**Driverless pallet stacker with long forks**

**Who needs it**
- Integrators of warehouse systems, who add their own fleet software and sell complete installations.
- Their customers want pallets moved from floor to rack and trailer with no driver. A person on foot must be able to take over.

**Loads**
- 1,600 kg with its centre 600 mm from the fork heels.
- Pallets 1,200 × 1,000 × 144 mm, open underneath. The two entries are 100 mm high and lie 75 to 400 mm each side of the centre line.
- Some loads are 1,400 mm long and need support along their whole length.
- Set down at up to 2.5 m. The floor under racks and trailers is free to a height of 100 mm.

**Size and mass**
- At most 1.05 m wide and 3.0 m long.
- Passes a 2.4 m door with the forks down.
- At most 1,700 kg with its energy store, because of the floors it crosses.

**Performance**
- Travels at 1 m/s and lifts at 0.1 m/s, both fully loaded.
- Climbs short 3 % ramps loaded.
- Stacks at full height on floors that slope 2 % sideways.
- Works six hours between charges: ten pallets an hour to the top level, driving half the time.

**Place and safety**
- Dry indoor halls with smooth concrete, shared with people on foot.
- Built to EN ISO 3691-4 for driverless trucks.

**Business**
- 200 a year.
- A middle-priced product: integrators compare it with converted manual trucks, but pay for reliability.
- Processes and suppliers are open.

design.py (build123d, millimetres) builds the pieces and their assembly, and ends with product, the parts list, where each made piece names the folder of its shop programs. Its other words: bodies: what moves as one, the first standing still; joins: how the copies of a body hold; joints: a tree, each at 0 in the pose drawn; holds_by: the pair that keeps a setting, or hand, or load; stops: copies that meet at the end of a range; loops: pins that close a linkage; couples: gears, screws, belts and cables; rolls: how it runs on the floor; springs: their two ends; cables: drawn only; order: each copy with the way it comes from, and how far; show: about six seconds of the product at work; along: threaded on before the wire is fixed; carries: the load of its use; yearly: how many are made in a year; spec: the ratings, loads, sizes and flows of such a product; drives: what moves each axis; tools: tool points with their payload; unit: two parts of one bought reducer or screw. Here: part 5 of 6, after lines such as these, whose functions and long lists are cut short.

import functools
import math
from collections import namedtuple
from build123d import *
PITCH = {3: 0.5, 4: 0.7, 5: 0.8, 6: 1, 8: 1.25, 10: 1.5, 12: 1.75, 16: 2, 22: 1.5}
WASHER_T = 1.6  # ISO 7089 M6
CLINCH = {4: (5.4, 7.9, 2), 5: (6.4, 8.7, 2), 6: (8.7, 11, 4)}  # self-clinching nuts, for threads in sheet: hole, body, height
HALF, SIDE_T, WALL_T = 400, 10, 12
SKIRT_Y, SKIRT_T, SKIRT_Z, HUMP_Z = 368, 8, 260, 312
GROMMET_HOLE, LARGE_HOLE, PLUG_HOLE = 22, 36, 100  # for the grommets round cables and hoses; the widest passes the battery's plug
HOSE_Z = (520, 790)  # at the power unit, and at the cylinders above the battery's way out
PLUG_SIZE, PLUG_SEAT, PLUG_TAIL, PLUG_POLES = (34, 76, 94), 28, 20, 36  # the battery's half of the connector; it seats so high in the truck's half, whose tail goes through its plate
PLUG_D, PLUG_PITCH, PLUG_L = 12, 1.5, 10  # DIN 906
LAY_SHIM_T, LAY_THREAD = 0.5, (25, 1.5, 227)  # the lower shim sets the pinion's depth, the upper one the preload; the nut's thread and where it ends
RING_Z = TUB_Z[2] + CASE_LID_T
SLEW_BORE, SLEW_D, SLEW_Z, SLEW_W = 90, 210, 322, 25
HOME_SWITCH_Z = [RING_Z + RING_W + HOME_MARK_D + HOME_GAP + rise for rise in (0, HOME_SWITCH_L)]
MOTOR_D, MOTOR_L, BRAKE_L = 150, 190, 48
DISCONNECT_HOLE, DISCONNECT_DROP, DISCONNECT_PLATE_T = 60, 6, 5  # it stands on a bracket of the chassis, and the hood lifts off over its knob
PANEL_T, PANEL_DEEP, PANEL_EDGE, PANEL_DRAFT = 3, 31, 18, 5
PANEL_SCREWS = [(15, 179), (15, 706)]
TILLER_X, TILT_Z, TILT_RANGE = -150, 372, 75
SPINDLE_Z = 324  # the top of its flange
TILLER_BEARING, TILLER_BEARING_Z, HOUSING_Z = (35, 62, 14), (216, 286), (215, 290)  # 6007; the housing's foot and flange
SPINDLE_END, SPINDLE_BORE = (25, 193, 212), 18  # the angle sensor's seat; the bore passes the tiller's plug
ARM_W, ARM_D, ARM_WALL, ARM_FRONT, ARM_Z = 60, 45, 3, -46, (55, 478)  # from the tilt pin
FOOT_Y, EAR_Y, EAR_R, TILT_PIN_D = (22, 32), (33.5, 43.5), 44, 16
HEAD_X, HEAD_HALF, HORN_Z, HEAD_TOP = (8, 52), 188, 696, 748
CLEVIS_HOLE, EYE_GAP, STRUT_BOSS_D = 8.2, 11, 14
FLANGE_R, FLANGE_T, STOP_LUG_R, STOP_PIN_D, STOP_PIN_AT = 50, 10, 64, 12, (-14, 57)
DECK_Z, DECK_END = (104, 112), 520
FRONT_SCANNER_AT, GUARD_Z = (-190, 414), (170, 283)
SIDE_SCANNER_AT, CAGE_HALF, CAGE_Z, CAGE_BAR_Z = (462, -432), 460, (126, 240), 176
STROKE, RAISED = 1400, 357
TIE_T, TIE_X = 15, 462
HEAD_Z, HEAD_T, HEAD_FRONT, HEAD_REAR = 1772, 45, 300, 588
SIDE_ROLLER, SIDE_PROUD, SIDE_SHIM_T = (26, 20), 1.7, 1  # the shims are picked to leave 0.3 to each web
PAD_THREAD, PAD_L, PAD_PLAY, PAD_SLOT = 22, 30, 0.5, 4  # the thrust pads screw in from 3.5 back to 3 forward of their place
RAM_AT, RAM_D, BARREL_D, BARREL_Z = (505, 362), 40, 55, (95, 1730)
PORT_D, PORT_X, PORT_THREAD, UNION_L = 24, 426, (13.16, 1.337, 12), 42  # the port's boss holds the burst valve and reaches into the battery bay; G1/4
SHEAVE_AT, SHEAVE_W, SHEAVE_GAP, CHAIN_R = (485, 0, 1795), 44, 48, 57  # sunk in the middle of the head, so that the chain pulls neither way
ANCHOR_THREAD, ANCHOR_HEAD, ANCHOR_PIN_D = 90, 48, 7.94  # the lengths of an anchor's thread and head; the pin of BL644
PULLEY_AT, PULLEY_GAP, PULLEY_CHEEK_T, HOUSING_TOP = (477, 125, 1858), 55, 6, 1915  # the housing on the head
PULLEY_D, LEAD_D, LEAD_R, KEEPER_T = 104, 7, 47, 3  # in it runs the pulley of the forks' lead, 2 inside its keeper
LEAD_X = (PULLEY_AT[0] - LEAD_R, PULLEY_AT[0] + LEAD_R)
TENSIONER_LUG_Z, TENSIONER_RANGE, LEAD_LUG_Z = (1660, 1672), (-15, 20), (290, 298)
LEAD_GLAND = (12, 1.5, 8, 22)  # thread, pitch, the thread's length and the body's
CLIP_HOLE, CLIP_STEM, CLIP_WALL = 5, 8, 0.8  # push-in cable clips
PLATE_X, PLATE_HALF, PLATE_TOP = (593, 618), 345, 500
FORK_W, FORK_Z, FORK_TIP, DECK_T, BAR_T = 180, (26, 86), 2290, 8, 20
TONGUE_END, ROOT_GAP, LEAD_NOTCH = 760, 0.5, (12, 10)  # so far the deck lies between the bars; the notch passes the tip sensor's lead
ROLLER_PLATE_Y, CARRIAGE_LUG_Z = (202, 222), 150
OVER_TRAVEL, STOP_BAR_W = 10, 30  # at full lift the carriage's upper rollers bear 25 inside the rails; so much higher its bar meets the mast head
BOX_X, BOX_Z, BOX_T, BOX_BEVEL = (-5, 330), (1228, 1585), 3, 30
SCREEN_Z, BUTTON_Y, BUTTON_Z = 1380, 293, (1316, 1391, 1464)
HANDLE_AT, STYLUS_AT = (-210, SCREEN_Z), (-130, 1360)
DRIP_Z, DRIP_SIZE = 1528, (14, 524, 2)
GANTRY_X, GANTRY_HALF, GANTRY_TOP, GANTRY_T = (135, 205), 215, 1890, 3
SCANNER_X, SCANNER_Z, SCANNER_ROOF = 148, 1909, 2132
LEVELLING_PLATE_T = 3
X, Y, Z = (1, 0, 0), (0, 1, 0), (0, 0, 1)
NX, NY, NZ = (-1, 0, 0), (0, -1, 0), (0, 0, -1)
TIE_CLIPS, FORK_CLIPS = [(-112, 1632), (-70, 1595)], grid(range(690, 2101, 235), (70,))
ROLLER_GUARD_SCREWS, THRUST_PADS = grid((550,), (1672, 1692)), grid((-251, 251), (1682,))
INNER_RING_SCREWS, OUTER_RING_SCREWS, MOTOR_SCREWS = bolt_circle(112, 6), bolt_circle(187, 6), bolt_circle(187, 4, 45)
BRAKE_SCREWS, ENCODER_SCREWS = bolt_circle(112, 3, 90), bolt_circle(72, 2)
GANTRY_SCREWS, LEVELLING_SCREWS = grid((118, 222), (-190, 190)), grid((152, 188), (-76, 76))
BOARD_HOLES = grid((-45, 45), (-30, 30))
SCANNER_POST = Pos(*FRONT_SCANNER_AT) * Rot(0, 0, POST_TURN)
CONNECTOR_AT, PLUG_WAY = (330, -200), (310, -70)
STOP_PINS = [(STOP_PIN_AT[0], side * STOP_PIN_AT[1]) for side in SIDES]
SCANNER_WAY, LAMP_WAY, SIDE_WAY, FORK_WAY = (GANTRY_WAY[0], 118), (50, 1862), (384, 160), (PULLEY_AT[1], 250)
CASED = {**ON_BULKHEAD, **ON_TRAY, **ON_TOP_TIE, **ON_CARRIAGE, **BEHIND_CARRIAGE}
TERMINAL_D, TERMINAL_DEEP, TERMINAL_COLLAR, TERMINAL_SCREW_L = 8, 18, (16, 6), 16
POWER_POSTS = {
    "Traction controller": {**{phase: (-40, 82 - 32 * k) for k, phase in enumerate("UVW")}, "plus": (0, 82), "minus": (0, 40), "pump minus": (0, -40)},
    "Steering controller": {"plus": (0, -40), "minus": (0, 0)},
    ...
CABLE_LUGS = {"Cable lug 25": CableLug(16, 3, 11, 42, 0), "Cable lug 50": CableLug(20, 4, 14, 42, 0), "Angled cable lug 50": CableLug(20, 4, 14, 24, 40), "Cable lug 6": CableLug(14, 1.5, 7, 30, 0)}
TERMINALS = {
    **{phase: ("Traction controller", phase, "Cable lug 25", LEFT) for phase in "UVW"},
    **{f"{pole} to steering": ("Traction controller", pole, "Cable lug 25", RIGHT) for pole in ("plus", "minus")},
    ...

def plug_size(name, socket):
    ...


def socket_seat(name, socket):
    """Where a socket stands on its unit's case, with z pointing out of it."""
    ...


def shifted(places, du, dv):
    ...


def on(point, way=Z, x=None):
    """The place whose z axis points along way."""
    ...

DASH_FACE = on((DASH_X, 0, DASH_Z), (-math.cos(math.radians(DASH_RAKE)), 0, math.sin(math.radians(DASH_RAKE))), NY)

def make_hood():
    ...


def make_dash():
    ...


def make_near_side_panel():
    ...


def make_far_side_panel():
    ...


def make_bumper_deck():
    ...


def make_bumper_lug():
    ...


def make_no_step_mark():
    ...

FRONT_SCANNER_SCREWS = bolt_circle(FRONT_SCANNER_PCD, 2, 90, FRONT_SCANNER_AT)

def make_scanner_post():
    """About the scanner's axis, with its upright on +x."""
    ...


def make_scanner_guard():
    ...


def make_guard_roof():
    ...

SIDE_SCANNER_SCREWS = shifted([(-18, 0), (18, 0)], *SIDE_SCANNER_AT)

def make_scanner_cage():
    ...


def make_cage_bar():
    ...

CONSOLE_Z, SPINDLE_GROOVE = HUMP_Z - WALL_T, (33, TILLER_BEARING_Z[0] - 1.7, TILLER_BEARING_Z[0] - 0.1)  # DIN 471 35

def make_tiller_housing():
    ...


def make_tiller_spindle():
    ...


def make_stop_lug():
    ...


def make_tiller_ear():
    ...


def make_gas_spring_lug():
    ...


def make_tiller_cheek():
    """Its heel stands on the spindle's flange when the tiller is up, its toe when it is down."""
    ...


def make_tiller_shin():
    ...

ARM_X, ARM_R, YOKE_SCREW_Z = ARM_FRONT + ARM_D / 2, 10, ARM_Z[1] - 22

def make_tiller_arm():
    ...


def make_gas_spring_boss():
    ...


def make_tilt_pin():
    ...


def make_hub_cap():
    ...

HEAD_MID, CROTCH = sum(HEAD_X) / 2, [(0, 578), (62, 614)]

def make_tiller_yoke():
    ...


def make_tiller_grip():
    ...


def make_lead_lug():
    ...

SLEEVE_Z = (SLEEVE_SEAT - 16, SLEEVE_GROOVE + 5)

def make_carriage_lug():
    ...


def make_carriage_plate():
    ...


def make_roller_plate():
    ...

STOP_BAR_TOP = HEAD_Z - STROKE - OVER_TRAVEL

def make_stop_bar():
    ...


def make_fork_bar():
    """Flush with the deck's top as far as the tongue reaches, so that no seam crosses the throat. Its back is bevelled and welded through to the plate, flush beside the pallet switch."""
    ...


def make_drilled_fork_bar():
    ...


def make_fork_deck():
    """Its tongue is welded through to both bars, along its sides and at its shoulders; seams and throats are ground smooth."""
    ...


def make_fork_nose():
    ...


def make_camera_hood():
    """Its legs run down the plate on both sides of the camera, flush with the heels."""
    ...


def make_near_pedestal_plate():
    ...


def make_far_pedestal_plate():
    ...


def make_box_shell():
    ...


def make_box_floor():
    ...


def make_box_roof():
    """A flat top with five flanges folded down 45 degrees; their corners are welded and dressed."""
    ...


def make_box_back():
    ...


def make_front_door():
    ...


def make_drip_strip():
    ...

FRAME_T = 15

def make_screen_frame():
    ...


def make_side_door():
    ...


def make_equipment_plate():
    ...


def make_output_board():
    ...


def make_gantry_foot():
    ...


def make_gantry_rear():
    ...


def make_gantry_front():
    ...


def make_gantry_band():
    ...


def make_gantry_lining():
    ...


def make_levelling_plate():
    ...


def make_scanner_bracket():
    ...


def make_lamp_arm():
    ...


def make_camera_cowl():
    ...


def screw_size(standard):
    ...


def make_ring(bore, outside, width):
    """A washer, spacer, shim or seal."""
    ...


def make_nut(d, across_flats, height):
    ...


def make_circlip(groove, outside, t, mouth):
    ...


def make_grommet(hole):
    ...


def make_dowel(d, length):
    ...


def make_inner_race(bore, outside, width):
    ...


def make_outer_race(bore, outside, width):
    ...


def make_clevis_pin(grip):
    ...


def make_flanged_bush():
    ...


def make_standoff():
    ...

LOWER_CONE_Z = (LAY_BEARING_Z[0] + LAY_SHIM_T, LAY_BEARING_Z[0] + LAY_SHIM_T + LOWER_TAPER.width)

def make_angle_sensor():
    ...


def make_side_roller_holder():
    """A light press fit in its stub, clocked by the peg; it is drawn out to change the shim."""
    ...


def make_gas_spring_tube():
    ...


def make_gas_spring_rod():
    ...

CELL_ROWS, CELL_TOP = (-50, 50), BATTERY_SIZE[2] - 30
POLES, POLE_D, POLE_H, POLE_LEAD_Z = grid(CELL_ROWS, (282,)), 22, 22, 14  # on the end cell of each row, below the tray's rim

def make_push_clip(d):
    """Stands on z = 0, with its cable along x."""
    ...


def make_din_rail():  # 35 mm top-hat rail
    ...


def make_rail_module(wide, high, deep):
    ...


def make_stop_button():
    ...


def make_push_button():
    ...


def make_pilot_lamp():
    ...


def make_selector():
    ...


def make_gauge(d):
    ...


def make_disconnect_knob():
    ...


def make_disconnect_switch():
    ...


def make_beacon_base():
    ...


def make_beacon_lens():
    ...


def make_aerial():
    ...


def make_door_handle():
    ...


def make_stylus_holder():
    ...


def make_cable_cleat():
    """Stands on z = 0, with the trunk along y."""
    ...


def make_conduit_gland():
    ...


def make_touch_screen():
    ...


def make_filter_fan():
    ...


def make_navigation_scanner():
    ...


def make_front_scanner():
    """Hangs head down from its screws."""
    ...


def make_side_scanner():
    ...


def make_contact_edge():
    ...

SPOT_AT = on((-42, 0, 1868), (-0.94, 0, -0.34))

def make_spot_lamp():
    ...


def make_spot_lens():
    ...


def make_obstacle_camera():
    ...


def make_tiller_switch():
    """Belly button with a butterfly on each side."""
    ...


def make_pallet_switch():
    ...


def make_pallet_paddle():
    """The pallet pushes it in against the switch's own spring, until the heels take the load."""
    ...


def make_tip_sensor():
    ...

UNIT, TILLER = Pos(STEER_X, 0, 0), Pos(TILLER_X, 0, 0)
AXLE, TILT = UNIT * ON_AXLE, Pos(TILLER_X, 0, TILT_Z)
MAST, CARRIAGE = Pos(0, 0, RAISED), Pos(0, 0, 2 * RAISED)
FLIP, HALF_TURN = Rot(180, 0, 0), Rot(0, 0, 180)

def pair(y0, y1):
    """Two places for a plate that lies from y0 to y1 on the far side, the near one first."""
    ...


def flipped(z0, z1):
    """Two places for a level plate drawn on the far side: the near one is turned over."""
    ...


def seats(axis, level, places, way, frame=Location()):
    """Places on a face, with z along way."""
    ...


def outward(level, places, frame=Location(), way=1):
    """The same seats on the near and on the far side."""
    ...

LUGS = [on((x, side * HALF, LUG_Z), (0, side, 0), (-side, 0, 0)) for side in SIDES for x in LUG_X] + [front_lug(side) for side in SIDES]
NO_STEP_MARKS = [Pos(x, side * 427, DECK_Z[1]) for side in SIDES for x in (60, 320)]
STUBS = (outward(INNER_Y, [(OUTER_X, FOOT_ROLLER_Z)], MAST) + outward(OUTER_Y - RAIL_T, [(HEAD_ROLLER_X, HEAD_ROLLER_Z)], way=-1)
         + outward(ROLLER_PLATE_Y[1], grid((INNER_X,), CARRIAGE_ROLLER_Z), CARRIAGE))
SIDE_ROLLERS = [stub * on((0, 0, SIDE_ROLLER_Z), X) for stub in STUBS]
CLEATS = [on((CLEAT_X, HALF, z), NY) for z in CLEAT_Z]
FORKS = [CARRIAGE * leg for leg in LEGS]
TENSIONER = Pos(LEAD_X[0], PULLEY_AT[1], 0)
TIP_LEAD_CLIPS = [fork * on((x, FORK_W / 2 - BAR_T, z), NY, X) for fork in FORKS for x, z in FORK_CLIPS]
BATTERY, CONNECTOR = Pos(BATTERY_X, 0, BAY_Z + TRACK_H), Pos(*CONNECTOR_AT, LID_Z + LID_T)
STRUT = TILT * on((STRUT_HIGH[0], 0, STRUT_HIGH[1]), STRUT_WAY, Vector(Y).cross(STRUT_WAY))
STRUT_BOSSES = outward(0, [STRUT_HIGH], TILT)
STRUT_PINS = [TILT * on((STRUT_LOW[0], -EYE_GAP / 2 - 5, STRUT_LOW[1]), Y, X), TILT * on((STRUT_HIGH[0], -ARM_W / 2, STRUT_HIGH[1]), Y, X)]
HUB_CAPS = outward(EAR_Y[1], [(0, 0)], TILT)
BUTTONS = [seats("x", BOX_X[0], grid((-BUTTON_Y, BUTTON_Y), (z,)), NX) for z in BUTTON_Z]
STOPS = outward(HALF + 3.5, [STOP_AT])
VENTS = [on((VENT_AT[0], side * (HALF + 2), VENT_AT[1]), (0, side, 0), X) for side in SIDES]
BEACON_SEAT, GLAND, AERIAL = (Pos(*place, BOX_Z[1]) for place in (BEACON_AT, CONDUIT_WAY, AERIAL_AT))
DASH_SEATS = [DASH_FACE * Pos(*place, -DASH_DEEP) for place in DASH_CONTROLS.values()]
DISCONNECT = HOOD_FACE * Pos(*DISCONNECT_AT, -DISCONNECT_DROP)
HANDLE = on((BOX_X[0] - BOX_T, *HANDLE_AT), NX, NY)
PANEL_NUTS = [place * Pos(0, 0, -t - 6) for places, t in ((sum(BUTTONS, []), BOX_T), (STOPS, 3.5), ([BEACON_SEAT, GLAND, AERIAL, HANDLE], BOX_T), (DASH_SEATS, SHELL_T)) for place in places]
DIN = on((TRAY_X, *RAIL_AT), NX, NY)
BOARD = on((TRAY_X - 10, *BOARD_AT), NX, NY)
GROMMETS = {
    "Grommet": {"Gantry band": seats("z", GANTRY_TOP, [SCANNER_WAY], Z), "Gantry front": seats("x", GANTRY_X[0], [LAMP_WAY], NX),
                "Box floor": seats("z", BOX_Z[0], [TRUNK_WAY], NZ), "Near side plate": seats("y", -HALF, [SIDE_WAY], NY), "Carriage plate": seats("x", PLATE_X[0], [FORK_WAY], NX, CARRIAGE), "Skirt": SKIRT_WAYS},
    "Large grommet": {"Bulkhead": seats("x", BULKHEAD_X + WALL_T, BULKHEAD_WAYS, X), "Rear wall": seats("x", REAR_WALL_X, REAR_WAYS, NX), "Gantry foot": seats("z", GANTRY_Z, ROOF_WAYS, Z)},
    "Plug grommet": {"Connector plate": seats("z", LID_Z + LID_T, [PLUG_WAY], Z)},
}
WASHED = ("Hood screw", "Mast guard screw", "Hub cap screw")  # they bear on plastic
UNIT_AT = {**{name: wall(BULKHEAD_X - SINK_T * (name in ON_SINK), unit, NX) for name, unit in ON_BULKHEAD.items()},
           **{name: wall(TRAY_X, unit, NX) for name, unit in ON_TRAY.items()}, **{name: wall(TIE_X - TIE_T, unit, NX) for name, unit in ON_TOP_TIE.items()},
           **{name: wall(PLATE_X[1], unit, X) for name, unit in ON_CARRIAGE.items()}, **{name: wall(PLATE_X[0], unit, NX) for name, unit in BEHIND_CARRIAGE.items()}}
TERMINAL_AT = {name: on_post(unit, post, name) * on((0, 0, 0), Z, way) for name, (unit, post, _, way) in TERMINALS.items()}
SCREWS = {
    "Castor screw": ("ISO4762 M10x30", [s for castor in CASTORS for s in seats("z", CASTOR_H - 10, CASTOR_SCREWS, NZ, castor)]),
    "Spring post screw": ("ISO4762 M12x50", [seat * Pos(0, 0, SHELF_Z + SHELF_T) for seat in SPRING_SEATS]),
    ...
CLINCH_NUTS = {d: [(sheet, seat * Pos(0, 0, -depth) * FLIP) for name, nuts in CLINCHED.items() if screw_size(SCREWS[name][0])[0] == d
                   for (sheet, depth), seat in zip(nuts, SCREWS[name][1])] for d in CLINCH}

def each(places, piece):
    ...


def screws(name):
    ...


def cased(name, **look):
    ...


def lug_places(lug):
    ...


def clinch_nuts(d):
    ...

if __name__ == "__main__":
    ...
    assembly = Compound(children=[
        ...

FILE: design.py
        *each(STUBS, make_side_roller_holder()),  # Side roller holder
        *each([roller * Pos(0, 0, -SIDE_ROLLER[1] / 2) for roller in SIDE_ROLLERS], make_ring(12.1, *SIDE_ROLLER)),  # Side roller
        # Carriage
        CARRIAGE * Pos(PLATE_X[0], 0, 0) * make_carriage_plate(),  # Carriage plate-1
        *each([CARRIAGE * p for p in pair(*ROLLER_PLATE_Y)], make_roller_plate()),  # Roller plate
        CARRIAGE * Pos(PLATE_X[0] - STOP_BAR_W, 0, STOP_BAR_TOP) * make_stop_bar(),  # Stop bar-1
        CARRIAGE * Pos(PLATE_X[0], PULLEY_AT[1], 0) * HALF_TURN * make_lead_lug(),  # Lead lug-1
        CARRIAGE * Pos(PLATE_X[0], 0, CARRIAGE_LUG_Z) * HALF_TURN * make_carriage_lug(),  # Carriage lug-1
        *each([fork * Pos(0, -FORK_W / 2, 0) for fork in FORKS], make_fork_bar()),  # Fork bar
        *each([fork * Pos(0, FORK_W / 2 - BAR_T, 0) for fork in FORKS], make_drilled_fork_bar()),  # Drilled fork bar
        *each(TIP_LEAD_CLIPS, make_push_clip(4)),  # Tip lead clip
        *each([fork * Pos(0, 0, FORK_Z[1]) for fork in FORKS], make_fork_deck()),  # Fork deck
        *each([fork * p for fork in FORKS for p in flipped(FORK_Z[1] - DECK_T - BAR_T, FORK_Z[1] - DECK_T)], make_fork_nose()),  # Fork nose
        CARRIAGE * make_camera_hood(),  # Camera hood-1
        CARRIAGE * cased("Pallet camera"),  # Pallet camera-1
        CARRIAGE * cased("Junction box"),  # Junction box-1
        CARRIAGE * cased("Fork height encoder"),  # Fork height encoder-1
        *each([fork * Pos(PLATE_X[1], 0, 0) for fork in FORKS], make_pallet_switch()),  # Pallet switch
        *each([fork * Pos(PLATE_X[1], 0, 0) for fork in FORKS], make_pallet_paddle()),  # Pallet paddle
        *each([fork * Pos(0, 0, FORK_Z[1]) for fork in FORKS], make_tip_sensor()),  # Fork tip sensor
        *screws("Carriage unit screw"),  # Carriage unit screw
        *screws("Tip sensor screw"),  # Tip sensor screw
        # Covers
        make_hood(),  # Hood-1
        DASH_FACE * make_dash(),  # Dash-1
        DASH_SEATS[0] * make_selector(),  # Key switch-1
        DASH_SEATS[1] * make_gauge(56),  # Battery gauge-1
        DASH_SEATS[2] * make_gauge(36),  # Service socket-1
        DISCONNECT * make_disconnect_knob(),  # Disconnect knob-1
        DISCONNECT * make_disconnect_switch(),  # Disconnect switch-1
        Pos(0, PANEL_DEEP - HALF, 0) * make_near_side_panel(),  # Near side panel-1
        Pos(0, HALF - PANEL_DEEP, 0) * make_far_side_panel(),  # Far side panel-1
        *each(outward(SKIRT_Y, PANEL_SCREWS), make_ring(6.4, 14, HALF - PANEL_T - SKIRT_Y)),  # Panel spacer
        *each([seat * Pos(0, 0, -WASHER_T) for name in WASHED for seat in SCREWS[name][1]], make_ring(6.4, 12, WASHER_T)),  # Washer
        *each(sum(GROMMETS["Grommet"].values(), []), make_grommet(GROMMET_HOLE)),  # Grommet
        *each(sum(GROMMETS["Large grommet"].values(), []), make_grommet(LARGE_HOLE)),  # Large grommet
        *screws("Hood screw"),  # Hood screw
        *screws("Panel screw"),  # Panel screw
        # Tiller
        TILLER * make_tiller_housing(),  # Tiller housing-1
        *each([TILLER * Pos(0, 0, z) for z in TILLER_BEARING_Z], make_inner_race(*TILLER_BEARING)),  # Tiller bearing inner ring
        *each([TILLER * Pos(0, 0, z) for z in TILLER_BEARING_Z], make_outer_race(*TILLER_BEARING)),  # Tiller bearing outer ring
        TILLER * make_tiller_spindle(),  # Tiller spindle-1
        TILLER * Pos(0, 0, SPINDLE_GROOVE[1] + 0.05) * make_circlip(SPINDLE_GROOVE[0], 41, 1.5, 5),  # Spindle circlip-1
        TILLER * Pos(0, 0, SPINDLE_Z - FLANGE_T) * make_stop_lug(),  # Stop lug-1
        *each(seats("z", HUMP_Z - WALL_T, STOP_PINS, Z, TILLER), make_dowel(STOP_PIN_D, 24)),  # Stop pin
        TILLER * Pos(0, 0, HOUSING_Z[0]) * FLIP * make_angle_sensor(),  # Tiller angle sensor-1
        *each([TILT * p for p in pair(*EAR_Y)], make_tiller_ear()),  # Tiller ear
        *each([TILT * p for p in pair(EYE_GAP / 2, EYE_GAP / 2 + 5)], make_gas_spring_lug()),  # Gas spring lug
        *each([TILT * p for p in pair(*FOOT_Y)], make_tiller_cheek()),  # Tiller cheek
        TILT * Pos(ARM_FRONT, 0, 0) * make_tiller_shin(),  # Tiller shin-1
        TILT * make_tiller_arm(),  # Tiller arm-1
        *each(STRUT_BOSSES, make_gas_spring_boss()),  # Gas spring boss
        *each(outward(FOOT_Y[1], [(0, 0)], TILT), make_flanged_bush()),  # Tiller bush
        TILT * on((0, 0, 0), Y) * make_tilt_pin(),  # Tilt pin-1
        *each(HUB_CAPS, make_hub_cap()),  # Hub cap
        STRUT * make_gas_spring_tube(),  # Gas spring tube-1
        STRUT * make_gas_spring_rod(),  # Gas spring rod-1
        STRUT_PINS[0] * make_clevis_pin(21),  # Lower clevis pin-1
        STRUT_PINS[1] * make_clevis_pin(ARM_W),  # Upper clevis pin-1
        *each([pin * Pos(0, 0, grip + 0.33) for pin, grip in zip(STRUT_PINS, (21, ARM_W))], make_circlip(6, 12, 0.7, 5.3)),  # Clevis pin clip
        TILT * make_tiller_yoke(),  # Tiller yoke-1
        TILT * make_tiller_grip(),  # Tiller grip-1
        TILT * make_tiller_switch(),  # Tiller switch-1
        *screws("Housing screw"),  # Housing screw
        *screws("Angle sensor screw"),  # Angle sensor screw
        *screws("Hub cap screw"),  # Hub cap screw
        *screws("Yoke screw"),  # Yoke screw
        *screws("Grip screw"),  # Grip screw
        *screws("Switch screw"),  # Switch screw
        # Bumper and safety scanners
        Pos(0, 0, DECK_Z[0]) * make_bumper_deck(),  # Bumper deck-1
        *each(LUGS, make_bumper_lug()),  # Bumper lug
        *each(NO_STEP_MARKS, make_no_step_mark()),  # No-step mark
        make_contact_edge(),  # Contact edge-1
        SCANNER_POST * make_scanner_post(),  # Scanner post-1
        make_scanner_guard(),  # Scanner guard-1
        Pos(0, 0, GUARD_Z[1] + 4) * make_guard_roof(),  # Guard roof-1
        Pos(*FRONT_SCANNER_AT, GUARD_Z[1]) * make_front_scanner(),  # Front safety scanner-1
        make_scanner_cage(),  # Scanner cage-1
        make_cage_bar(),  # Cage bar-1
        Pos(*SIDE_SCANNER_AT, CAGE_Z[0] + 3) * make_side_scanner(),  # Side safety scanner-1
        *screws("Bumper screw"),  # Bumper screw
        *screws("Edge screw"),  # Edge screw
        *screws("Guard screw"),  # Guard screw
        *screws("Front scanner screw"),  # Front scanner screw
        *screws("Side scanner screw"),  # Side scanner screw
        *screws("Cage bar screw"),  # Cage bar screw
        *screws("Cage screw"),  # Cage screw
        # Control box
        make_near_pedestal_plate(),  # Near pedestal plate-1
        make_far_pedestal_plate(),  # Far pedestal plate-1
        make_box_shell(),  # Box shell-1
        Pos(0, 0, BOX_Z[0]) * make_box_floor(),  # Box floor-1
        make_box_roof(),  # Box roof-1
        Pos(BOX_X[1], 0, 0) * make_box_back(),  # Box back-1
        Pos(BOX_X[0] - BOX_T, 0, 0) * make_front_door(),  # Front door-1
        HANDLE * make_door_handle(),  # Door handle-1
        on((BOX_X[0] - BOX_T - FRAME_T, *STYLUS_AT), NX) * make_stylus_holder(),  # Stylus holder-1
        Pos(BOX_X[0], 0, DRIP_Z) * HALF_TURN * make_drip_strip(),  # Front drip strip-1
        Pos(BOX_X[1] + 2, 0, DRIP_Z) * make_drip_strip(),  # Rear drip strip-1
        *each(CLEATS, make_cable_cleat()),  # Cable cleat
        Pos(BOX_X[0] - BOX_T, 0, 0) * make_screen_frame(),  # Screen frame-1
        on((BOX_X[0], 0, SCREEN_Z), NX, NY) * make_touch_screen(),  # Touch screen-1
        *each(pair(HALF, HALF + 2), make_side_door()),  # Side door
        *each(VENTS, make_filter_fan()),  # Filter fan
        *each(STOPS, make_stop_button()),  # Emergency stop button
        *each([stop * Pos(0, 0, -1.5) for stop in STOPS], make_ring(22.3, 62, 1.5)),  # Stop button collar
        *each(BUTTONS[0], make_push_button()),  # Push button
        *each(BUTTONS[1], make_selector()),  # Selector switch
        *each(BUTTONS[2], make_pilot_lamp()),  # Pilot lamp
        BEACON_SEAT * make_beacon_base(),  # Beacon base-1
        BEACON_SEAT * make_beacon_lens(),  # Beacon lens-1
        GLAND * make_conduit_gland(),  # Conduit gland-1
        AERIAL * make_aerial(),  # Aerial-1
        *each(PANEL_NUTS, make_nut(22, 27, 6)),  # Panel nut
        make_equipment_plate(),  # Equipment plate-1
        cased("Navigation computer", fins=12),  # Navigation computer-1
        cased("Converter", fins=8),  # Converter-1
        cased("Radio"),  # Radio-1
        DIN * make_din_rail(),  # DIN rail-1
        DIN * Pos(140, 0, 0) * make_rail_module(140, 100, 78),  # Vehicle controller-1
        DIN * Pos(15, 0, 0) * make_rail_module(90, 100, 110),  # Safety controller-1
        DIN * Pos(-62, 0, 0) * make_rail_module(45, 100, 110),  # Safety relay-1
        DIN * Pos(-150, 0, 0) * make_rail_module(100, 64, 50),  # Terminal row-1
        *each(seats("z", -10, BOARD_HOLES, Z, BOARD), make_standoff()),  # Board standoff
        BOARD * make_output_board(),  # Output board-1
        *screws("Pedestal screw"),  # Pedestal screw
        *screws("Cleat screw"),  # Cleat screw
        *screws("Box screw"),  # Box screw
        *screws("Screen screw"),  # Screen screw
        *screws("Front door screw"),  # Front door screw
        *screws("Side door screw"),  # Side door screw
        *screws("Fan screw"),  # Fan screw
        *screws("Back screw"),  # Back screw
        *screws("Equipment plate screw"),  # Equipment plate screw
        *screws("Equipment screw"),  # Equipment screw
        *screws("Board screw"),  # Board screw
        # Gantry
        Pos(0, 0, BOX_Z[1]) * make_gantry_foot(),  # Gantry foot-1
        Pos(GANTRY_X[0], 0, 0) * make_gantry_front(),  # Gantry front-1
        Pos(GANTRY_X[1] - GANTRY_T, 0, 0) * make_gantry_rear(),  # Gantry rear-1
        make_gantry_band(),  # Gantry band-1
        make_gantry_lining(),  # Gantry lining-1
        Pos(0, 0, GANTRY_TOP) * make_levelling_plate(),  # Levelling plate-1
        *each(seats("z", GANTRY_TOP + LEVELLING_PLATE_T, LEVELLING_SCREWS, Z), make_ring(6.4, 14, SCANNER_Z - 4 - GANTRY_TOP - LEVELLING_PLATE_T)),  # Levelling spacer
        make_scanner_bracket(),  # Scanner bracket-1
        Pos(SCANNER_X, 0, SCANNER_Z) * make_navigation_scanner(),  # Navigation scanner-1
        make_lamp_arm(),  # Lamp arm-1
        make_camera_cowl(),  # Camera cowl-1
        make_obstacle_camera(),  # Obstacle camera-1
        make_spot_lamp(),  # Spot lamp-1
        SPOT_AT * make_spot_lens(),  # Spot lamp lens-1
        *screws("Gantry screw"),  # Gantry screw
        *screws("Levelling screw"),  # Levelling screw
        *screws("Scanner screw"),  # Scanner screw
        *screws("Lamp arm screw"),  # Lamp arm screw
        *screws("Cowl screw"),  # Cowl screw
        *screws("Spot lamp screw"),  # Spot lamp screw
        # Threads in sheet
        *clinch_nuts(4),  # Clinch nut M4
        *clinch_nuts(5),  # Clinch nut M5
        *clinch_nuts(6),  # Clinch nut M6
    ])


# ---------------------------------------------------------------- the product
ORANGE, GREY, BLACK, BACK_GREY = "#e2481c paint", "#3b3e42 paint", "#1c1d20 paint", "#b9b6b0 paint"
S355, S235, DC01, ALLOY, GEAR_STEEL = "structural steel S355", "mild steel S235", "steel DC01", "alloy steel 42CrMo4", "case-hardening steel 16MnCr5"
DARK, PALE = "#202225 plastic", "#c9cbcc plastic"


def made(material, finish, *names):
    return {name: {"folder": name.lower().replace(" ", "_").replace("-", "_"), "material": material, "finish": finish} for name in names}


def bought(what, finish, grams, material="steel", **more):
    return {"bought": what, "material": material, "finish": finish, "grams": grams, **more}


def thread(d, places, z0, z1, male=False, pitch=None):
    return [{"male": male, "d": d, "pitch": pitch or PITCH[d], "from": [u, v, z0], "to": [u, v, z1]} for u, v in places]


def post_threads(name):
    top = CASED[name][3] + TERMINAL_COLLAR[1]
    return thread(TERMINAL_D, POWER_POSTS[name].values(), top, top - TERMINAL_DEEP)


def control(what, finish, grams=45):
    return bought(what, finish, grams, "PA6", threads=thread(22, [(0, 0)], 0, -15, True))


def one(*names):
    return [f"{name}-1" for name in names]


def every(name, count=None):
    return [f"{name}-{k + 1}" for k in range(count or len(SCREWS[name][1]))]


def point(place, x=0, y=0, z=0):
    return [round(v, 3) for v in (place * Pos(x, y, z)).position]


def axis_of(place):
    return [round(v, 5) for v in Plane(place).z_dir]


def hinge(name, parent, place, **more):
    return {"name": name, "type": "hinge", "on": parent, "moves": name, "at": point(place), "axis": axis_of(place), **more}


def put(copies, way=None, travel=60, **more):
    step = {"put": one(copies) if isinstance(copies, str) and copies[0] != "@" else [copies] if isinstance(copies, str) else copies, **more}
    return {**step, "from": list(way), "travel": travel} if way else step


def along(copies, places, travel, sign=1):
    """Each copy comes in along the z axis of its place; those that share a direction share a step."""
    ways = {}
    for copy, place in zip(copies, places):
        ways.setdefault(tuple(sign * v + 0 for v in axis_of(place)), []).append(copy)
    return [put(group, way, travel) for way, group in ways.items()]


def screw_in(name, reach=12):
    standard, places = SCREWS[name]
    return along(every(name), places, screw_size(standard)[1] + reach)


def nuts_in(*sheets):
    """The clinch nuts of these sheets, each with its sheet and place."""
    return [(f"Clinch nut M{d}-{k + 1}", sheet, place) for d, nuts in CLINCH_NUTS.items() for k, (sheet, place) in enumerate(nuts) if sheet in sheets or not sheets]


def clinched(name, copy=1):
    """The steps that press a sheet's nuts into it."""
    copies, _, places = zip(*nuts_in(f"{name}-{copy}"))
    return [put([f"{name}-{copy}"]), *along(copies, places, 10)]


def grommets_in(*plates):
    """The grommets of these plates, each with its plate and place."""
    held = {name: [(plate, place) for plate, places in ways.items() for place in places] for name, ways in GROMMETS.items()}
    return [(f"{name}-{k + 1}", f"{plate}-1", place) for name in held for k, (plate, place) in enumerate(held[name]) if plate in plates or not plates]


def push_grommets(*plates):
    copies, _, places = zip(*grommets_in(*plates))
    return along(copies, places, 12)


def group(name, *steps):
    return {"group": name, "steps": list(steps)}


def joined(kind, first, *others):
    return [[first, other, kind] for other in others]


def cable(d, corners, finish="black rubber", body="chassis", frame=Location()):
    """A cable through corners, each rounded to three and a half diameters; a corner may name its own body."""
    bodies = [c[3] if len(c) > 3 else body for c in corners]
    points = [Vector(point(frame, *c[:3])) for c in corners]
    ways = [(b - a).normalized() for a, b in zip(points, points[1:])]
    through = [(bodies[0], points[0], ways[0])]
    for k in range(1, len(points) - 1):
        lead = 3.5 * d * math.tan(math.radians(ways[k - 1].get_angle(ways[k])) / 2)
        through += [(bodies[k], points[k] - ways[k - 1] * lead, ways[k - 1]), (bodies[k], points[k] + ways[k] * lead, ways[k])]
    through.append((bodies[-1], points[-1], ways[-1]))
    return {"d": d, "finish": finish, "through": [[b, [round(v, 2) for v in p], [round(v, 4) for v in w]] for b, p, w in through]}


def lead(name, socket, out=0):
    """The corners of a cable that leaves a plug: its end, and the first bend so far out."""
    seat = UNIT_AT[name] * socket_seat(name, socket)
    return [point(seat, z=plug_size(name, socket)[1] + reach) for reach in sorted({0, out})]


def into(name, socket, out=0):
    return lead(name, socket, out)[::-1]


def from_lug(terminal, out=0):
    """The corners of a cable that leaves a lug: its end in the barrel, and the first bend so far out."""
    seat, size = TERMINAL_AT[terminal], CABLE_LUGS[TERMINALS[terminal][2]]
    return [point(seat, size.reach, 0, size.rise + reach) if size.rise else point(seat, size.reach + reach, 0, size.barrel / 2 + 0.5) for reach in sorted({0, out})]


def to_lug(terminal, out=0):
    return from_lug(terminal, out)[::-1]


def rollers_on(stubs):
    """The steps that fit these stubs with their rollers."""
    return [put([f"{name}-{k + 1}" for name in names], axis_of(STUBS[k]), 45) for k in stubs
            for names in (("Guide roller inner ring", "Guide roller"), ("Side roller shim",), ("Side roller holder", "Side roller"))]


def on_stubs(stubs):
    return [f"{name}-{k + 1}" for k in stubs for name in ("Roller stub", "Guide roller inner ring", "Side roller shim", "Side roller holder")]


def lifted(height):
    """The chain turns the sheave, and the forks' lead its pulley, as the inner mast rises."""
    return {"lift": height, "sheave": -round(math.degrees(height / CHAIN_R)), "lead pulley": -round(math.degrees(height / LEAD_R))}


def over_wheel(centre, r):
    x, y, z = centre
    return [["inner mast", [x - r * math.cos(t), y, z + RAISED + r * math.sin(t)], [math.sin(t), 0, math.cos(t)]] for t in (k * math.pi / 4 for k in range(5))]


def battery_lead(side, over_cells, finish):
    """From a covered pole along the cells, up through the plug's way, and over into the plug."""
    pole, step = POLES[side > 0], side * PLUG_POLES / 2
    start, low, top = point(BATTERY, pole[0], pole[1] - POLE_D / 2, CELL_TOP + POLE_LEAD_Z), point(BATTERY, z=CELL_TOP + 18)[2], point(CONNECTOR, 0, step, PLUG_SEAT + PLUG_SIZE[2])
    riser, arch = (PLUG_WAY[0], PLUG_WAY[1] - step), top[2] + 66 - step
    return cable(13, [start, (start[0], over_cells, low), (*riser, low), (*riser, arch), (*top[:2], arch), top], finish)


TRACTION = "AC traction motor 24 V 1.5 kW, 2400 rpm, 6 N m, 18 N m peak"
STEERING = "servo motor 24 V 400 W, 3000 rpm, with 40:1 planetary gearbox and two-channel absolute encoder"
BEVEL = "spiral bevel gearbox set 6:44, case hardened and lapped"
CYLINDER = "single-acting hydraulic lift cylinder, 40 ram x 1400 stroke, 210 bar, with wiper, rod seal, bleeder, and a burst valve in its G1/4 port boss"
CASTOR = "heavy swivel castor 125 x 50 polyurethane, 550 kg, plate 140 x 110"
SLEWING = "sealed crossed roller slewing bearing 90 x 210 x 25, static 76.8 kN, outer ring tapped, inner ring counterbored"
GAS_SPRING = "gas spring with eyes 10/22, stroke 50, length 204, 1000 N"
TAPER_BEARING = "taper roller bearing 32006, 30 x 55 x 17"
LOWER_BEARING, UPPER_BEARING = "taper roller bearing 32005, 25 x 47 x 15", "taper roller bearing 30204, 20 x 47 x 15.25"
TILLER_BALLS, BUSH = "sealed ball bearing 6007, 35 x 62 x 14, static 10.2 kN", "flanged composite bush 16 x 18 x 12, flange 24"
BRAKE = "spring-applied brake 16 N m, 24 V 30 W"
GUIDE = "sealed mast guide roller bearing 45 x 88.4 x 30, full complement, static 130 kN"
SIDE_GUIDE = "side roller 26 x 20 on needles, in its 36 mm holder, for a combined mast roller, static 32 kN"
PALLET_SWITCH = "pallet contact switch with sprung paddle, 16 mm stroke, 24 V"
MAIN_CONTACTOR = "contactor 24 V 350 A with blow-outs, M8 posts and a mirror contact, coil 15 W"
SHEAVE_BEARING = "greased cylindrical roller bearing NJ2205, 25 x 52 x 18, static 34 kN"
BEACON, SPOT = "LED beacon 24 V 3 W, green, for a 22 mm hole", "LED spot lamp 24 V 6 W, blue, on a foot"
DISCONNECT_NAME, WHEEL_NAME = "emergency stop battery disconnect 24 V 350 A", "drive wheel 230 x 70, polyurethane 93 Shore A on iron, 1200 kg"
SIDE_NAMES = ("near", "far")
BOGIE_NAMES = [f"{side} bogie" for side in SIDE_NAMES]
ROLLER_NAMES = [f"load roller {k + 1}" for k in range(4)]
GUIDE_NAMES, SIDE_ROLLER_NAMES = ([f"{kind} roller {k + 1}" for k in range(8)] for kind in ("guide", "side"))
FOOT_STUBS, HEAD_STUBS, CARRIAGE_STUBS = range(2), range(2, 4), range(4, 8)
STUB_BODIES = ["inner mast"] * 2 + ["chassis"] * 2 + ["carriage"] * 4
ARM_NAMES, PADDLE_NAMES = ([f"{side} {kind}" for side in SIDE_NAMES] for kind in ("castor arm", "paddle"))
FORK_BARS = every("Fork bar", 2) + every("Drilled fork bar", 2)
LUG_COPIES = [every(lug, len(lug_places(lug))) for lug in CABLE_LUGS]
OUTER_RAILS, INNER_RAILS = one("Near outer rail", "Far outer rail"), one("Near inner rail", "Far inner rail")
WASHED_SCREWS = [name for name in WASHED for _ in SCREWS[name][1]]
WASHERS = {name: [f"Washer-{k + 1}" for k, screw in enumerate(WASHED_SCREWS) if screw == name] for name in WASHED}
ON_RAIL = ("Vehicle controller", "Safety controller", "Safety relay", "Terminal row")
PIVOT = TILT * on((0, 0, 0), NY)
FORK_TOP, TIP_LEAD_X = FORK_Z[1] + 2 * RAISED, PLATE_X[1] + LEAD_NOTCH[0] / 2
ON_TIE_X, TIP_LEAD_Y, TIP_LEAD_Z = TIE_X - TIE_T - CLIP_WALL - LEAD_D / 2, FORK_W / 2 - BAR_T - CLIP_WALL - 2, FORK_CLIPS[0][1]

tiller_lead = cable(5, [(HEAD_MID + 12, 0, HEAD_TOP), (HEAD_MID + 12, 0, 599), (ARM_X, 0, 486), (ARM_X, 0, 270), (ARM_X + 12, 17, 200), (ARM_X + 12, 17, 70), (-8, 12, 38)], body="tiller", frame=TILT)
tiller_lead["through"] += [["tiller swivel", point(TILT, 15, 2, 0), [0, -0.1, -1]], ["tiller swivel", point(TILT, 0, 0, -46), [0, 0, -1]]]
tiller_lead["through"] += cable(5, [(TILLER_X, 0, SPINDLE_END[1] + 10), (TILLER_X, 0, 165), (-110, 160, 165), (-50, 160, 654), *into("Distribution box", "tiller", 124)])["through"]
fork_lead = cable(LEAD_D, [*lead("Mast junction box", "forks", 26), (341, -155, TIE_CLIPS[0][1]), (ON_TIE_X, -155, TIE_CLIPS[0][1]), (ON_TIE_X, TIE_CLIPS[1][0], TIE_CLIPS[0][1]), (ON_TIE_X, TIE_CLIPS[1][0], 1500),
                           (*point(TENSIONER, z=1500), "lead tensioner"), (*point(TENSIONER, z=SLEEVE_Z[1]), "lead tensioner")])
fork_lead["through"] += over_wheel(PULLEY_AT, LEAD_R)
fork_lead["through"] += cable(LEAD_D, [(LEAD_X[1], FORK_WAY[0], LEAD_LUG_Z[1] + LEAD_GLAND[3]), (LEAD_X[1], *FORK_WAY), (PLATE_X[1], *FORK_WAY)], body="carriage", frame=CARRIAGE)["through"]

product = {
    "name": "Driverless pallet stacker, 1600 kg",
    "yearly": 200,
    "pieces": {
        **made(S355, ORANGE, "Bulkhead", "Rear wall", "Near side plate", "Far side plate", "Bay floor", "Console", "Castor shelf", "Box floor", "Leg", "Leg cheek", "Leg toe",
               "Swing cheek", "Battery hatch", "Disconnect bracket", "Wire lug"),
        **made(S235, ORANGE, "Skirt", "Hood lug", "Tiller cheek", "Tiller shin", "Tiller arm", "Gas spring boss"),
        **made(DC01, ORANGE, "Box shell", "Box roof", "Front door", "Side door"),
        **{name: {"folder": "drip_strip", "material": DC01, "finish": finish} for name, finish in (("Front drip strip", ORANGE), ("Rear drip strip", BACK_GREY))},
        **made(S355, BLACK, "Near outer rail", "Far outer rail", "Mast tie", "Chain lug", "Cylinder foot", "Near inner rail", "Far inner rail", "Inner tie", "Mast head", "Sheave cheek",
               "Roller stub", "Carriage plate", "Roller plate", "Carriage lug", "Fork bar", "Fork deck", "Fork nose", "Rocker", "Tiller spindle", "Stop lug", "Tiller ear", "Gas spring lug",
               "Head roller plate", "Back flange", "Head lug", "Stop bar", "Swing arm", "Anti-roll bar", "Anti-roll packer", "Drilled fork bar", "Tensioner lug", "Lead lug", "Wire hanger"),
        **made("spring steel", BLACK, "Castor spring", "Tensioner spring"),
        **made("brass C360", "brass", "Tensioner sleeve"),
        **made("copper", "tin", "Busbar"),
        **made(S235, BLACK, "Cylinder strap", "Chain guard", "Pulley cheek", "Lead keeper", "Camera hood", "Battery stop", "Scanner post", "Scanner guard", "Guard roof", "Scanner cage", "Cage bar", "Lamp arm", "Roller guard"),
        **made(S235, GREY, "Near pedestal plate", "Far pedestal plate", "Battery lid", "Connector plate", "Gantry foot", "Gantry front", "Gantry rear", "Gantry band", "Gantry lining", "Scanner bracket", "Levelling plate"),
        **made(S235, "#55575a paint", "Bumper deck", "Bumper lug"),
        **made(DC01, BACK_GREY, "Box back"),
        **made("galvanised steel DX51D", "zinc steel", "Equipment plate"),
        **made("PC", "clear", "Mast guard"),
        **made("aluminium 5052-H32", "aluminium", "Heat sink plate"),
        **made("aluminium 5052-H32", "#1d2b28 paint", "Screen frame"),
        **made("ductile iron", GREY, "Gear case", "Drive bracket"),
        **made(S355, "blackened steel", "Case lid"),
        **made("steel C45", "blackened steel", "Case cover", "Spring post", "Tiller housing", "Sheave"),
        **made(ALLOY, "blackened steel", "Wheel shaft", "Ring gear", "Roller axle", "Bogie pin", "Sheave pin", "Tilt pin"),
        **made(GEAR_STEEL, "steel", "Motor pinion", "Layshaft gear", "Steering pinion"),
        "Thrust pad": {"folder": "thrust_pad", "material": "phosphor bronze", "finish": "bronze", "threads": thread(PAD_THREAD, [(0, 0)], -PAD_L, 0, True)},
        "Top tie": {"folder": "top_tie", "material": S355, "finish": BLACK,
                    "threads": [{"male": False, "d": PAD_THREAD, "pitch": PITCH[PAD_THREAD], "from": [0, *place], "to": [TIE_T, *place]} for place in THRUST_PADS]},
        **made("ABS", "#3a3c40 plastic", "Hood"),
        **made("ABS", "#e2481c plastic", "Near side panel", "Far side panel"),
        **made("aluminium A356", ORANGE, "Tiller yoke"),
        **made("PA6-GF30", DARK, "Tiller grip"),
        **made("ABS", DARK, "Hub cap", "Dash"),
        **made("ABS", "#e6e8e6 plastic", "Camera cowl"),
        **made("FR4", "green", "Output board"),
        **{name: {"bought": standard} for name, (standard, _) in SCREWS.items()},
        **{name: {"bought": SCREWS[name][0], "finish": "blackened steel"} for name in ("Panel screw", "Hood screw", "Lid screw", "Connector plate screw", "Strap screw", "Sheave block screw", "Hub cap screw", "Grip screw", "Mast screw", "Mast guard screw")},
        **{f"Clinch nut M{d}": {"bought": f"CLINCH M{d}"} for d in CLINCH},
        "Bogie pin clip": {"bought": "DIN6799 12"}, "Clevis pin clip": {"bought": "DIN6799 6"}, "Pulley pin clip": {"bought": "DIN6799 6"}, "Anchor nut": {"bought": "ISO4032 M16"},
        "Case dowel": {"bought": "ISO2338 6x20"}, "Stop pin": {"bought": "ISO2338 12x24", "finish": ORANGE}, "Washer": {"bought": "ISO7089 M6", "finish": "blackened steel"},
        "Pinion washer": bought("heavy washer 8.4 x 30 x 3", "zinc steel", 15),
        "Grommet": bought("push-in grommet for a 22 mm hole, 16 bore", "black rubber", 2, "rubber EPDM"),
        "Large grommet": bought("push-in grommet for a 36 mm hole, 30 bore", "black rubber", 4, "rubber EPDM"),
        "Plug grommet": bought("push-in diaphragm grommet for a 100 mm hole, cross slit", "black rubber", 26, "rubber EPDM"),
        "Thrust pad nut": bought("thin lock nut DIN 936 M22 x 1.5", "zinc steel", 42, threads=thread(PAD_THREAD, [(0, 0)], 0, 11)),
        "Hose union": bought("G1/4 stud union with swivel nut and crimped ferrule, 400 bar", "zinc steel", 70, threads=thread(PORT_THREAD[0], [(0, 0)], 0, -PORT_THREAD[2], True, PORT_THREAD[1])),
        "Lead pulley": bought("cable pulley 104 for 7 mm cable, with ball bearing and spacers, 8 bore", DARK, 150, "PA6"), "Pulley pin": bought("grooved clevis pin 8 x 70", "zinc steel", 29),
        "Lead gland": bought("cable gland M12 x 1.5 with strain relief, for 7 mm", "nickel", 14, "brass", threads=thread(LEAD_GLAND[0], [(0, 0)], 0, -LEAD_GLAND[2], True, LEAD_GLAND[1])),
        "Lead clip": bought("push-in cable clip for 7 mm, ribbed stem for a 5 mm hole", DARK, 1, "PA6"), "Tip lead clip": bought("push-in cable clip for 4 mm, ribbed stem for a 5 mm hole", DARK, 0.5, "PA6"),
        "Tensioner circlip": bought("shaft circlip DIN 471 16 x 1", "blackened steel", 1, "spring steel", flexible=True),
        **{name: bought(f"tubular {name.lower()} mm2 for M8, tinned", "nickel", grams, "copper") for name, grams in zip(CABLE_LUGS, (16, 32, 36, 6))},
        "Terminal screw": bought("socket screw M8 x 18 with a captive conical spring washer", "zinc steel", 15, threads=thread(TERMINAL_D, [(0, 0)], 0, -TERMINAL_SCREW_L, True)),
        "Lower layshaft cone": bought(LOWER_BEARING, "ground steel", 75, "bearing steel 100Cr6"), "Lower layshaft cup": bought(LOWER_BEARING, "ground steel", 38, "bearing steel 100Cr6"),
        "Upper layshaft cone": bought(UPPER_BEARING, "ground steel", 80, "bearing steel 100Cr6"), "Upper layshaft cup": bought(UPPER_BEARING, "ground steel", 45, "bearing steel 100Cr6"),
        "Layshaft shim": bought("shim ring DIN 988 37 x 47 x 0.5", "steel", 3),
        "Layshaft nut": bought("slotted shaft nut KMK 5, M25 x 1.5, with locking insert", "blackened steel", 40, threads=thread(LAY_THREAD[0], [(0, 0)], 0, 9, pitch=LAY_THREAD[1])),
        "Tiller bearing inner ring": bought(TILLER_BALLS, "ground steel", 55, "bearing steel 100Cr6"), "Tiller bearing outer ring": bought(TILLER_BALLS, "ground steel", 100, "bearing steel 100Cr6"),
        "Load roller": bought("load roller 85 x 70, polyurethane on steel, with two 6204 bearings, 600 kg", "#b8452a plastic", 1500),
        "Castor plate": bought(CASTOR, "zinc steel", 1400),
        "Castor fork": bought(CASTOR, "zinc steel", 1100), "Castor wheel": bought(CASTOR, "#8a5a2a plastic", 2000),
        "Drive wheel": bought(WHEEL_NAME, GREY, 5200, "cast iron"), "Drive tyre": bought(WHEEL_NAME, "#8a5a2a plastic", 950, "TPU"),
        "Wheel shaft seal": bought("rotary shaft seal 45 x 62 x 7", "black rubber", 20, "rubber NBR"),
        "Motor nose seal": bought("rotary shaft seal 50 x 72 x 8", "black rubber", 30, "rubber NBR"),
        "Cover O-ring": {"bought": "ORING 142x2", "material": "rubber NBR"},
        "Oil plug": bought("taper oil plug DIN 906 M12 x 1.5, with thread sealant", "blackened steel", 7, threads=thread(PLUG_D, [(0, 0)], 0, -PLUG_L, True, PLUG_PITCH)),
        "Crown wheel shim": bought("shim ring DIN 988 30 x 42 x 0.5", "steel", 3),
        "Pinion circlip": bought("shaft circlip DIN 471 14 x 1", "blackened steel", 1, "spring steel", flexible=True),
        "Sealing cap": bought("sealing end cap 62 x 7", "black rubber", 25, "rubber NBR"),
        "Wheel bearing cone": bought(TAPER_BEARING, "ground steel", 114, "bearing steel 100Cr6"), "Wheel bearing cup": bought(TAPER_BEARING, "ground steel", 56, "bearing steel 100Cr6"),
        "Shaft end washer": bought("heavy washer 10.5 x 40 x 4", "zinc steel", 36),
        "Crown wheel": bought(BEVEL, "steel", 2200), "Bevel pinion shaft": bought(BEVEL, "steel", 400, threads=thread(LAY_THREAD[0], [(0, 0)], LAY_THREAD[2], LOWER_CONE_Z[1] - 1, True, LAY_THREAD[1])),
        "Crown wheel key": bought("parallel key DIN 6885 A 8 x 7 x 50", "steel", 21), "Layshaft key": bought("parallel key DIN 6885 A 6 x 6 x 20", "steel", 5),
        "Motor key": bought("parallel key DIN 6885 A 5 x 5 x 20", "steel", 4), "Steering key": bought("parallel key DIN 6885 A 6 x 6 x 20", "steel", 5),
        "Slewing bearing inner ring": bought(SLEWING, "ground steel", 1900), "Slewing bearing outer ring": bought(SLEWING, "ground steel", 3000, threads=thread(8, OUTER_RING_SCREWS, SLEW_W, 0)),
        "Steering home switch": bought("inductive switch M12 x 1, 24 V", "nickel", 30, "brass", threads=thread(12, [(0, 0)], *HOME_SWITCH_Z, True, 1)),
        "Switch nut": bought("sensor lock nut M12 x 1", "nickel", 4, "brass", threads=thread(12, [(0, 0)], 0, 4, pitch=1)),
        "Traction motor stator": bought(TRACTION, "aluminium", 13000, threads=thread(6, BRAKE_SCREWS, MOTOR_L, MOTOR_L - 16)), "Traction motor rotor": bought(TRACTION, "steel", 6500),
        "Brake magnet": bought(BRAKE, "zinc steel", 3200, threads=thread(4, ENCODER_SCREWS, BRAKE_L, BRAKE_L - 12)), "Brake disc": bought(BRAKE, "dark grey plastic", 250),
        "Traction encoder": bought("hollow-shaft safety encoder, 1024 lines, two outputs, PL d, 24 V", DARK, 200, "aluminium"),
        "Steering motor": bought(STEERING, BLACK, 5200), "Steering motor shaft": bought(STEERING, "steel", 250, threads=thread(8, [(0, 0)], RING_Z + 0.5, RING_Z + 19)),
        "Hydraulic power unit": bought("hydraulic power unit 24 V 3 kW: DC motor with suppressor, gear pump 9 l/min, check, relief and proportional lowering valves, 5 l tank", GREY, 27000),
        "Traction controller": bought("AC motor controller 24 V 250 A with a battery current limit and three 2 A drivers, one of them current-controlled, CAN", DARK, 1900, "aluminium", threads=post_threads("Traction controller")),
        "Steering controller": bought("servo controller 24 V 60 A peak with its own 40 A fuse, CAN", DARK, 900, "aluminium", threads=post_threads("Steering controller")),
        **{name: bought(MAIN_CONTACTOR, DARK, 800, "PA6-GF30", threads=post_threads(name)) for name in ("Main contactor", "Safety contactor")},
        "Pump contactor": bought("contactor 24 V 250 A with M8 posts, coil 15 W", DARK, 600, "PA6-GF30", threads=post_threads("Pump contactor")),
        "Fuse holder": bought("fuse holder with 250 A power fuse and 30 A control fuse, M8 posts", PALE, 350, "PA6-GF30", threads=post_threads("Fuse holder")),
        "Horn": bought("horn 24 V 20 W", DARK, 250),
        "Distribution box": bought("distribution box with a 40 A key relay, fuses of 15, 10 and 2 A, keyed M12 sockets and a 37-pole circular connector of 13 A a contact", PALE, 900, "PA6-GF30",
                                   threads=post_threads("Distribution box")),
        "Battery": bought("valve-regulated lead-acid traction battery 24 V 270 Ah in a steel tray", "#4a4d50 paint", 250000),
        "Pole cover": bought("insulating battery pole cover", "black rubber", 15, "rubber EPDM"),
        "Battery plug": bought("battery connector 320 A, the battery's half", "#d9b43a plastic", 400, "PA6"), "Battery socket": bought("battery connector 320 A, the truck's half", "#d9b43a plastic", 600, "PA6"),
        "Battery track": bought("battery roller track 30 x 24 x 600, twelve steel rollers, 400 kg", "zinc steel", 1300),
        "Cable cleat": bought("two-part cable cleat for 14 mm", DARK, 35, "PA6"),
        "Lift cylinder barrel": bought(CYLINDER, BLACK, 11500, threads=thread(12, [(0, 0)], 0, 26) + [
            {"male": False, "d": PORT_THREAD[0], "pitch": PORT_THREAD[1], **{end: [PORT_X - RAM_AT[0] + x, 0, HOSE_Z[1] - BARREL_Z[0]] for end, x in (("from", 0), ("to", PORT_THREAD[2] + 3))}}]),
        "Lift cylinder ram": bought(CYLINDER, "chrome", 16300, threads=thread(12, [(0, 0)], HEAD_Z - BARREL_Z[0], HEAD_Z - BARREL_Z[0] - 28)),
        "Height encoder": bought("draw-wire absolute encoder 2 m, CAN", DARK, 700, "aluminium"), "Fork height encoder": bought("draw-wire absolute encoder 3 m, CAN", DARK, 750, "aluminium"),
        "Mast junction box": bought("junction box with keyed M12 sockets", DARK, 120, "PA6"), "Junction box": bought("junction box with four keyed M12 sockets and a rear entry", DARK, 220, "PA6"),
        "Chain anchor": bought("leaf chain anchor M16 x 90 for BL644, with pin", "blackened steel", 400, threads=thread(16, [(0, 0)], 0, -ANCHOR_THREAD, True)),
        "Sheave bearing inner ring": bought(SHEAVE_BEARING, "ground steel", 50), "Sheave bearing outer ring": bought(SHEAVE_BEARING, "ground steel", 120),
        "Sheave shim": bought("shim ring DIN 988 25 x 33 x 1.5", "steel", 4),
        "Sheave circlip": bought("shaft circlip DIN 471 25 x 1.2", "blackened steel", 2, "spring steel", flexible=True),
        "Spindle circlip": bought("shaft circlip DIN 471 35 x 1.5", "blackened steel", 4, "spring steel", flexible=True),
        "Guide roller inner ring": bought(GUIDE, "ground steel", 270), "Guide roller": bought(GUIDE, "ground steel", 780),
        "Side roller holder": bought(SIDE_GUIDE, "ground steel", 115), "Side roller": bought(SIDE_GUIDE, "ground steel", 65),
        "Side roller shim": bought("shim ring DIN 988 25 x 35 x 1", "steel", 4),
        "Pallet camera": bought("3D pallet camera 24 V 8 W", DARK, 450, "aluminium"),
        "Pallet switch": bought(PALLET_SWITCH, DARK, 700, "aluminium"), "Pallet paddle": bought(PALLET_SWITCH, "#9a7a3a paint", 900),
        "Fork tip sensor": bought("photoelectric sensor 24 V", DARK, 30, "ABS"),
        "Key switch": control("key switch 22 mm, 24 V 10 A", "chrome"), "Battery gauge": control("battery gauge and hour meter 24 V", DARK), "Service socket": control("service socket 22 mm with cap", DARK),
        "Disconnect knob": bought(DISCONNECT_NAME, "#b3261e plastic", 60, "PA6", threads=thread(22, [(0, 0)], 0, -16, True)),
        "Disconnect switch": bought(DISCONNECT_NAME, DARK, 500, "PA6-GF30", threads=thread(22, [(0, 0)], -DISCONNECT_PLATE_T, -20)),
        "Panel spacer": bought("spacer sleeve 6.4 x 14 x 29", "aluminium", 9, "aluminium"), "Levelling spacer": bought("spacer sleeve 6.4 x 14 x 12", "aluminium", 5, "aluminium"),
        "Tiller angle sensor": bought("hollow-shaft absolute angle encoder 24 V", DARK, 90, "PA6"),
        "Tiller bush": bought(BUSH, "bronze", 6), "Swing arm bush": bought(BUSH, "bronze", 6),
        "Gas spring tube": bought(GAS_SPRING, BLACK, 110), "Gas spring rod": bought(GAS_SPRING, "chrome", 85),
        "Lower clevis pin": bought("grooved clevis pin 8 x 24", "zinc steel", 11), "Upper clevis pin": bought("grooved clevis pin 8 x 63", "zinc steel", 26),
        "Tiller switch": bought("tiller switch unit with belly button and butterfly throttle, 24 V", "#d8401f plastic", 250, "PA6"),  # its tilt sensor is not drawn
        "No-step mark": bought("self-adhesive no-stepping sign 160 x 40", "#e6b422 plastic", 4, "PC"),
        "Contact edge": bought("safety contact edge on its rail, cut and bent to the bumper", "#3a3a3a rubber", 2400, "rubber EPDM"),
        "Front safety scanner": bought("safety laser scanner 270 degrees, 3 m field, 24 V 6 W", DARK, 800, "aluminium", threads=thread(5, shifted(FRONT_SCANNER_SCREWS, -FRONT_SCANNER_AT[0], -FRONT_SCANNER_AT[1]), 0, -10)),
        "Side safety scanner": bought("safety laser scanner 270 degrees, 3 m field, 24 V 4 W", "#1a2350 plastic", 250, "PC", threads=thread(4, shifted(SIDE_SCANNER_SCREWS, -SIDE_SCANNER_AT[0], -SIDE_SCANNER_AT[1]), 0, 8)),
        "Touch screen": bought("10 inch touch panel 24 V 10 W", "#dfe6d8 plastic", 1300, "ABS"),
        "Filter fan": bought("filter fan 24 V 2 W, 112 square", "#9a9890 plastic", 220, "ABS"),
        "Emergency stop button": control("latching emergency stop mushroom button for a 22 mm hole, 2 NC", "#c8301c plastic", 60),
        "Stop button collar": bought("yellow collar 60 mm for a stop button", "#e6b422 plastic", 5, "ABS"),
        "Push button": control("push button 22 mm, 1 NO", "#b3261e plastic"), "Selector switch": control("selector switch 22 mm, 2 positions", DARK), "Pilot lamp": control("pilot lamp 22 mm, 24 V LED", "#f4f4f0 plastic"),
        "Beacon lens": bought(BEACON, "#35e0a0 plastic", 120, "PC"), "Beacon base": control(BEACON, "#16302a plastic", 150),
        "Conduit gland": bought("conduit gland M22", DARK, 20, "PA6", threads=thread(22, [(0, 0)], 0, -14, True)),
        "Panel nut": bought("panel nut M22 x 1.5", PALE, 4, "PA6", threads=thread(22, [(0, 0)], 0, 6)),
        "Navigation computer": bought("fanless navigation computer 24 V 30 W", "aluminium", 1500, "aluminium"),
        "Converter": bought("isolated DC converter 24 V to 24 V 150 W", "aluminium", 600, "aluminium"),
        "Radio": bought("WLAN client 24 V 4 W", PALE, 300, "ABS"), "Aerial": control("WLAN rod aerial for a 22 mm hole", DARK, 50),
        "Door handle": control("oval door handle for a 22 mm hole", "chrome", 30),
        "Stylus holder": bought("magnetic stylus holder 16 x 10 with an M4 stud", "nickel", 14, threads=thread(4, [(0, 0)], 0, -8, True)),
        "DIN rail": bought("top-hat rail 35 x 7.5, 460 long", "zinc steel", 150),
        "Vehicle controller": bought("programmable controller 24 V 8 W with CAN and an Ethernet switch, on a rail clip", PALE, 500, "PC"),
        "Safety controller": bought("programmable safety controller 24 V 8 W, PL e: 12 two-channel inputs, contact edge and encoder inputs, CANopen Safety, 12 safe outputs, on a rail clip", "#e6b422 plastic", 600, "PA6"),
        "Safety relay": bought("safety relay 24 V 3 W with four force-guided 6 A contacts, on a rail clip", "#e6b422 plastic", 300, "PA6"),
        "Terminal row": bought("row of 18 three-level spring terminals, each on its rail clip", "#8d9094 plastic", 280, "PA6"),
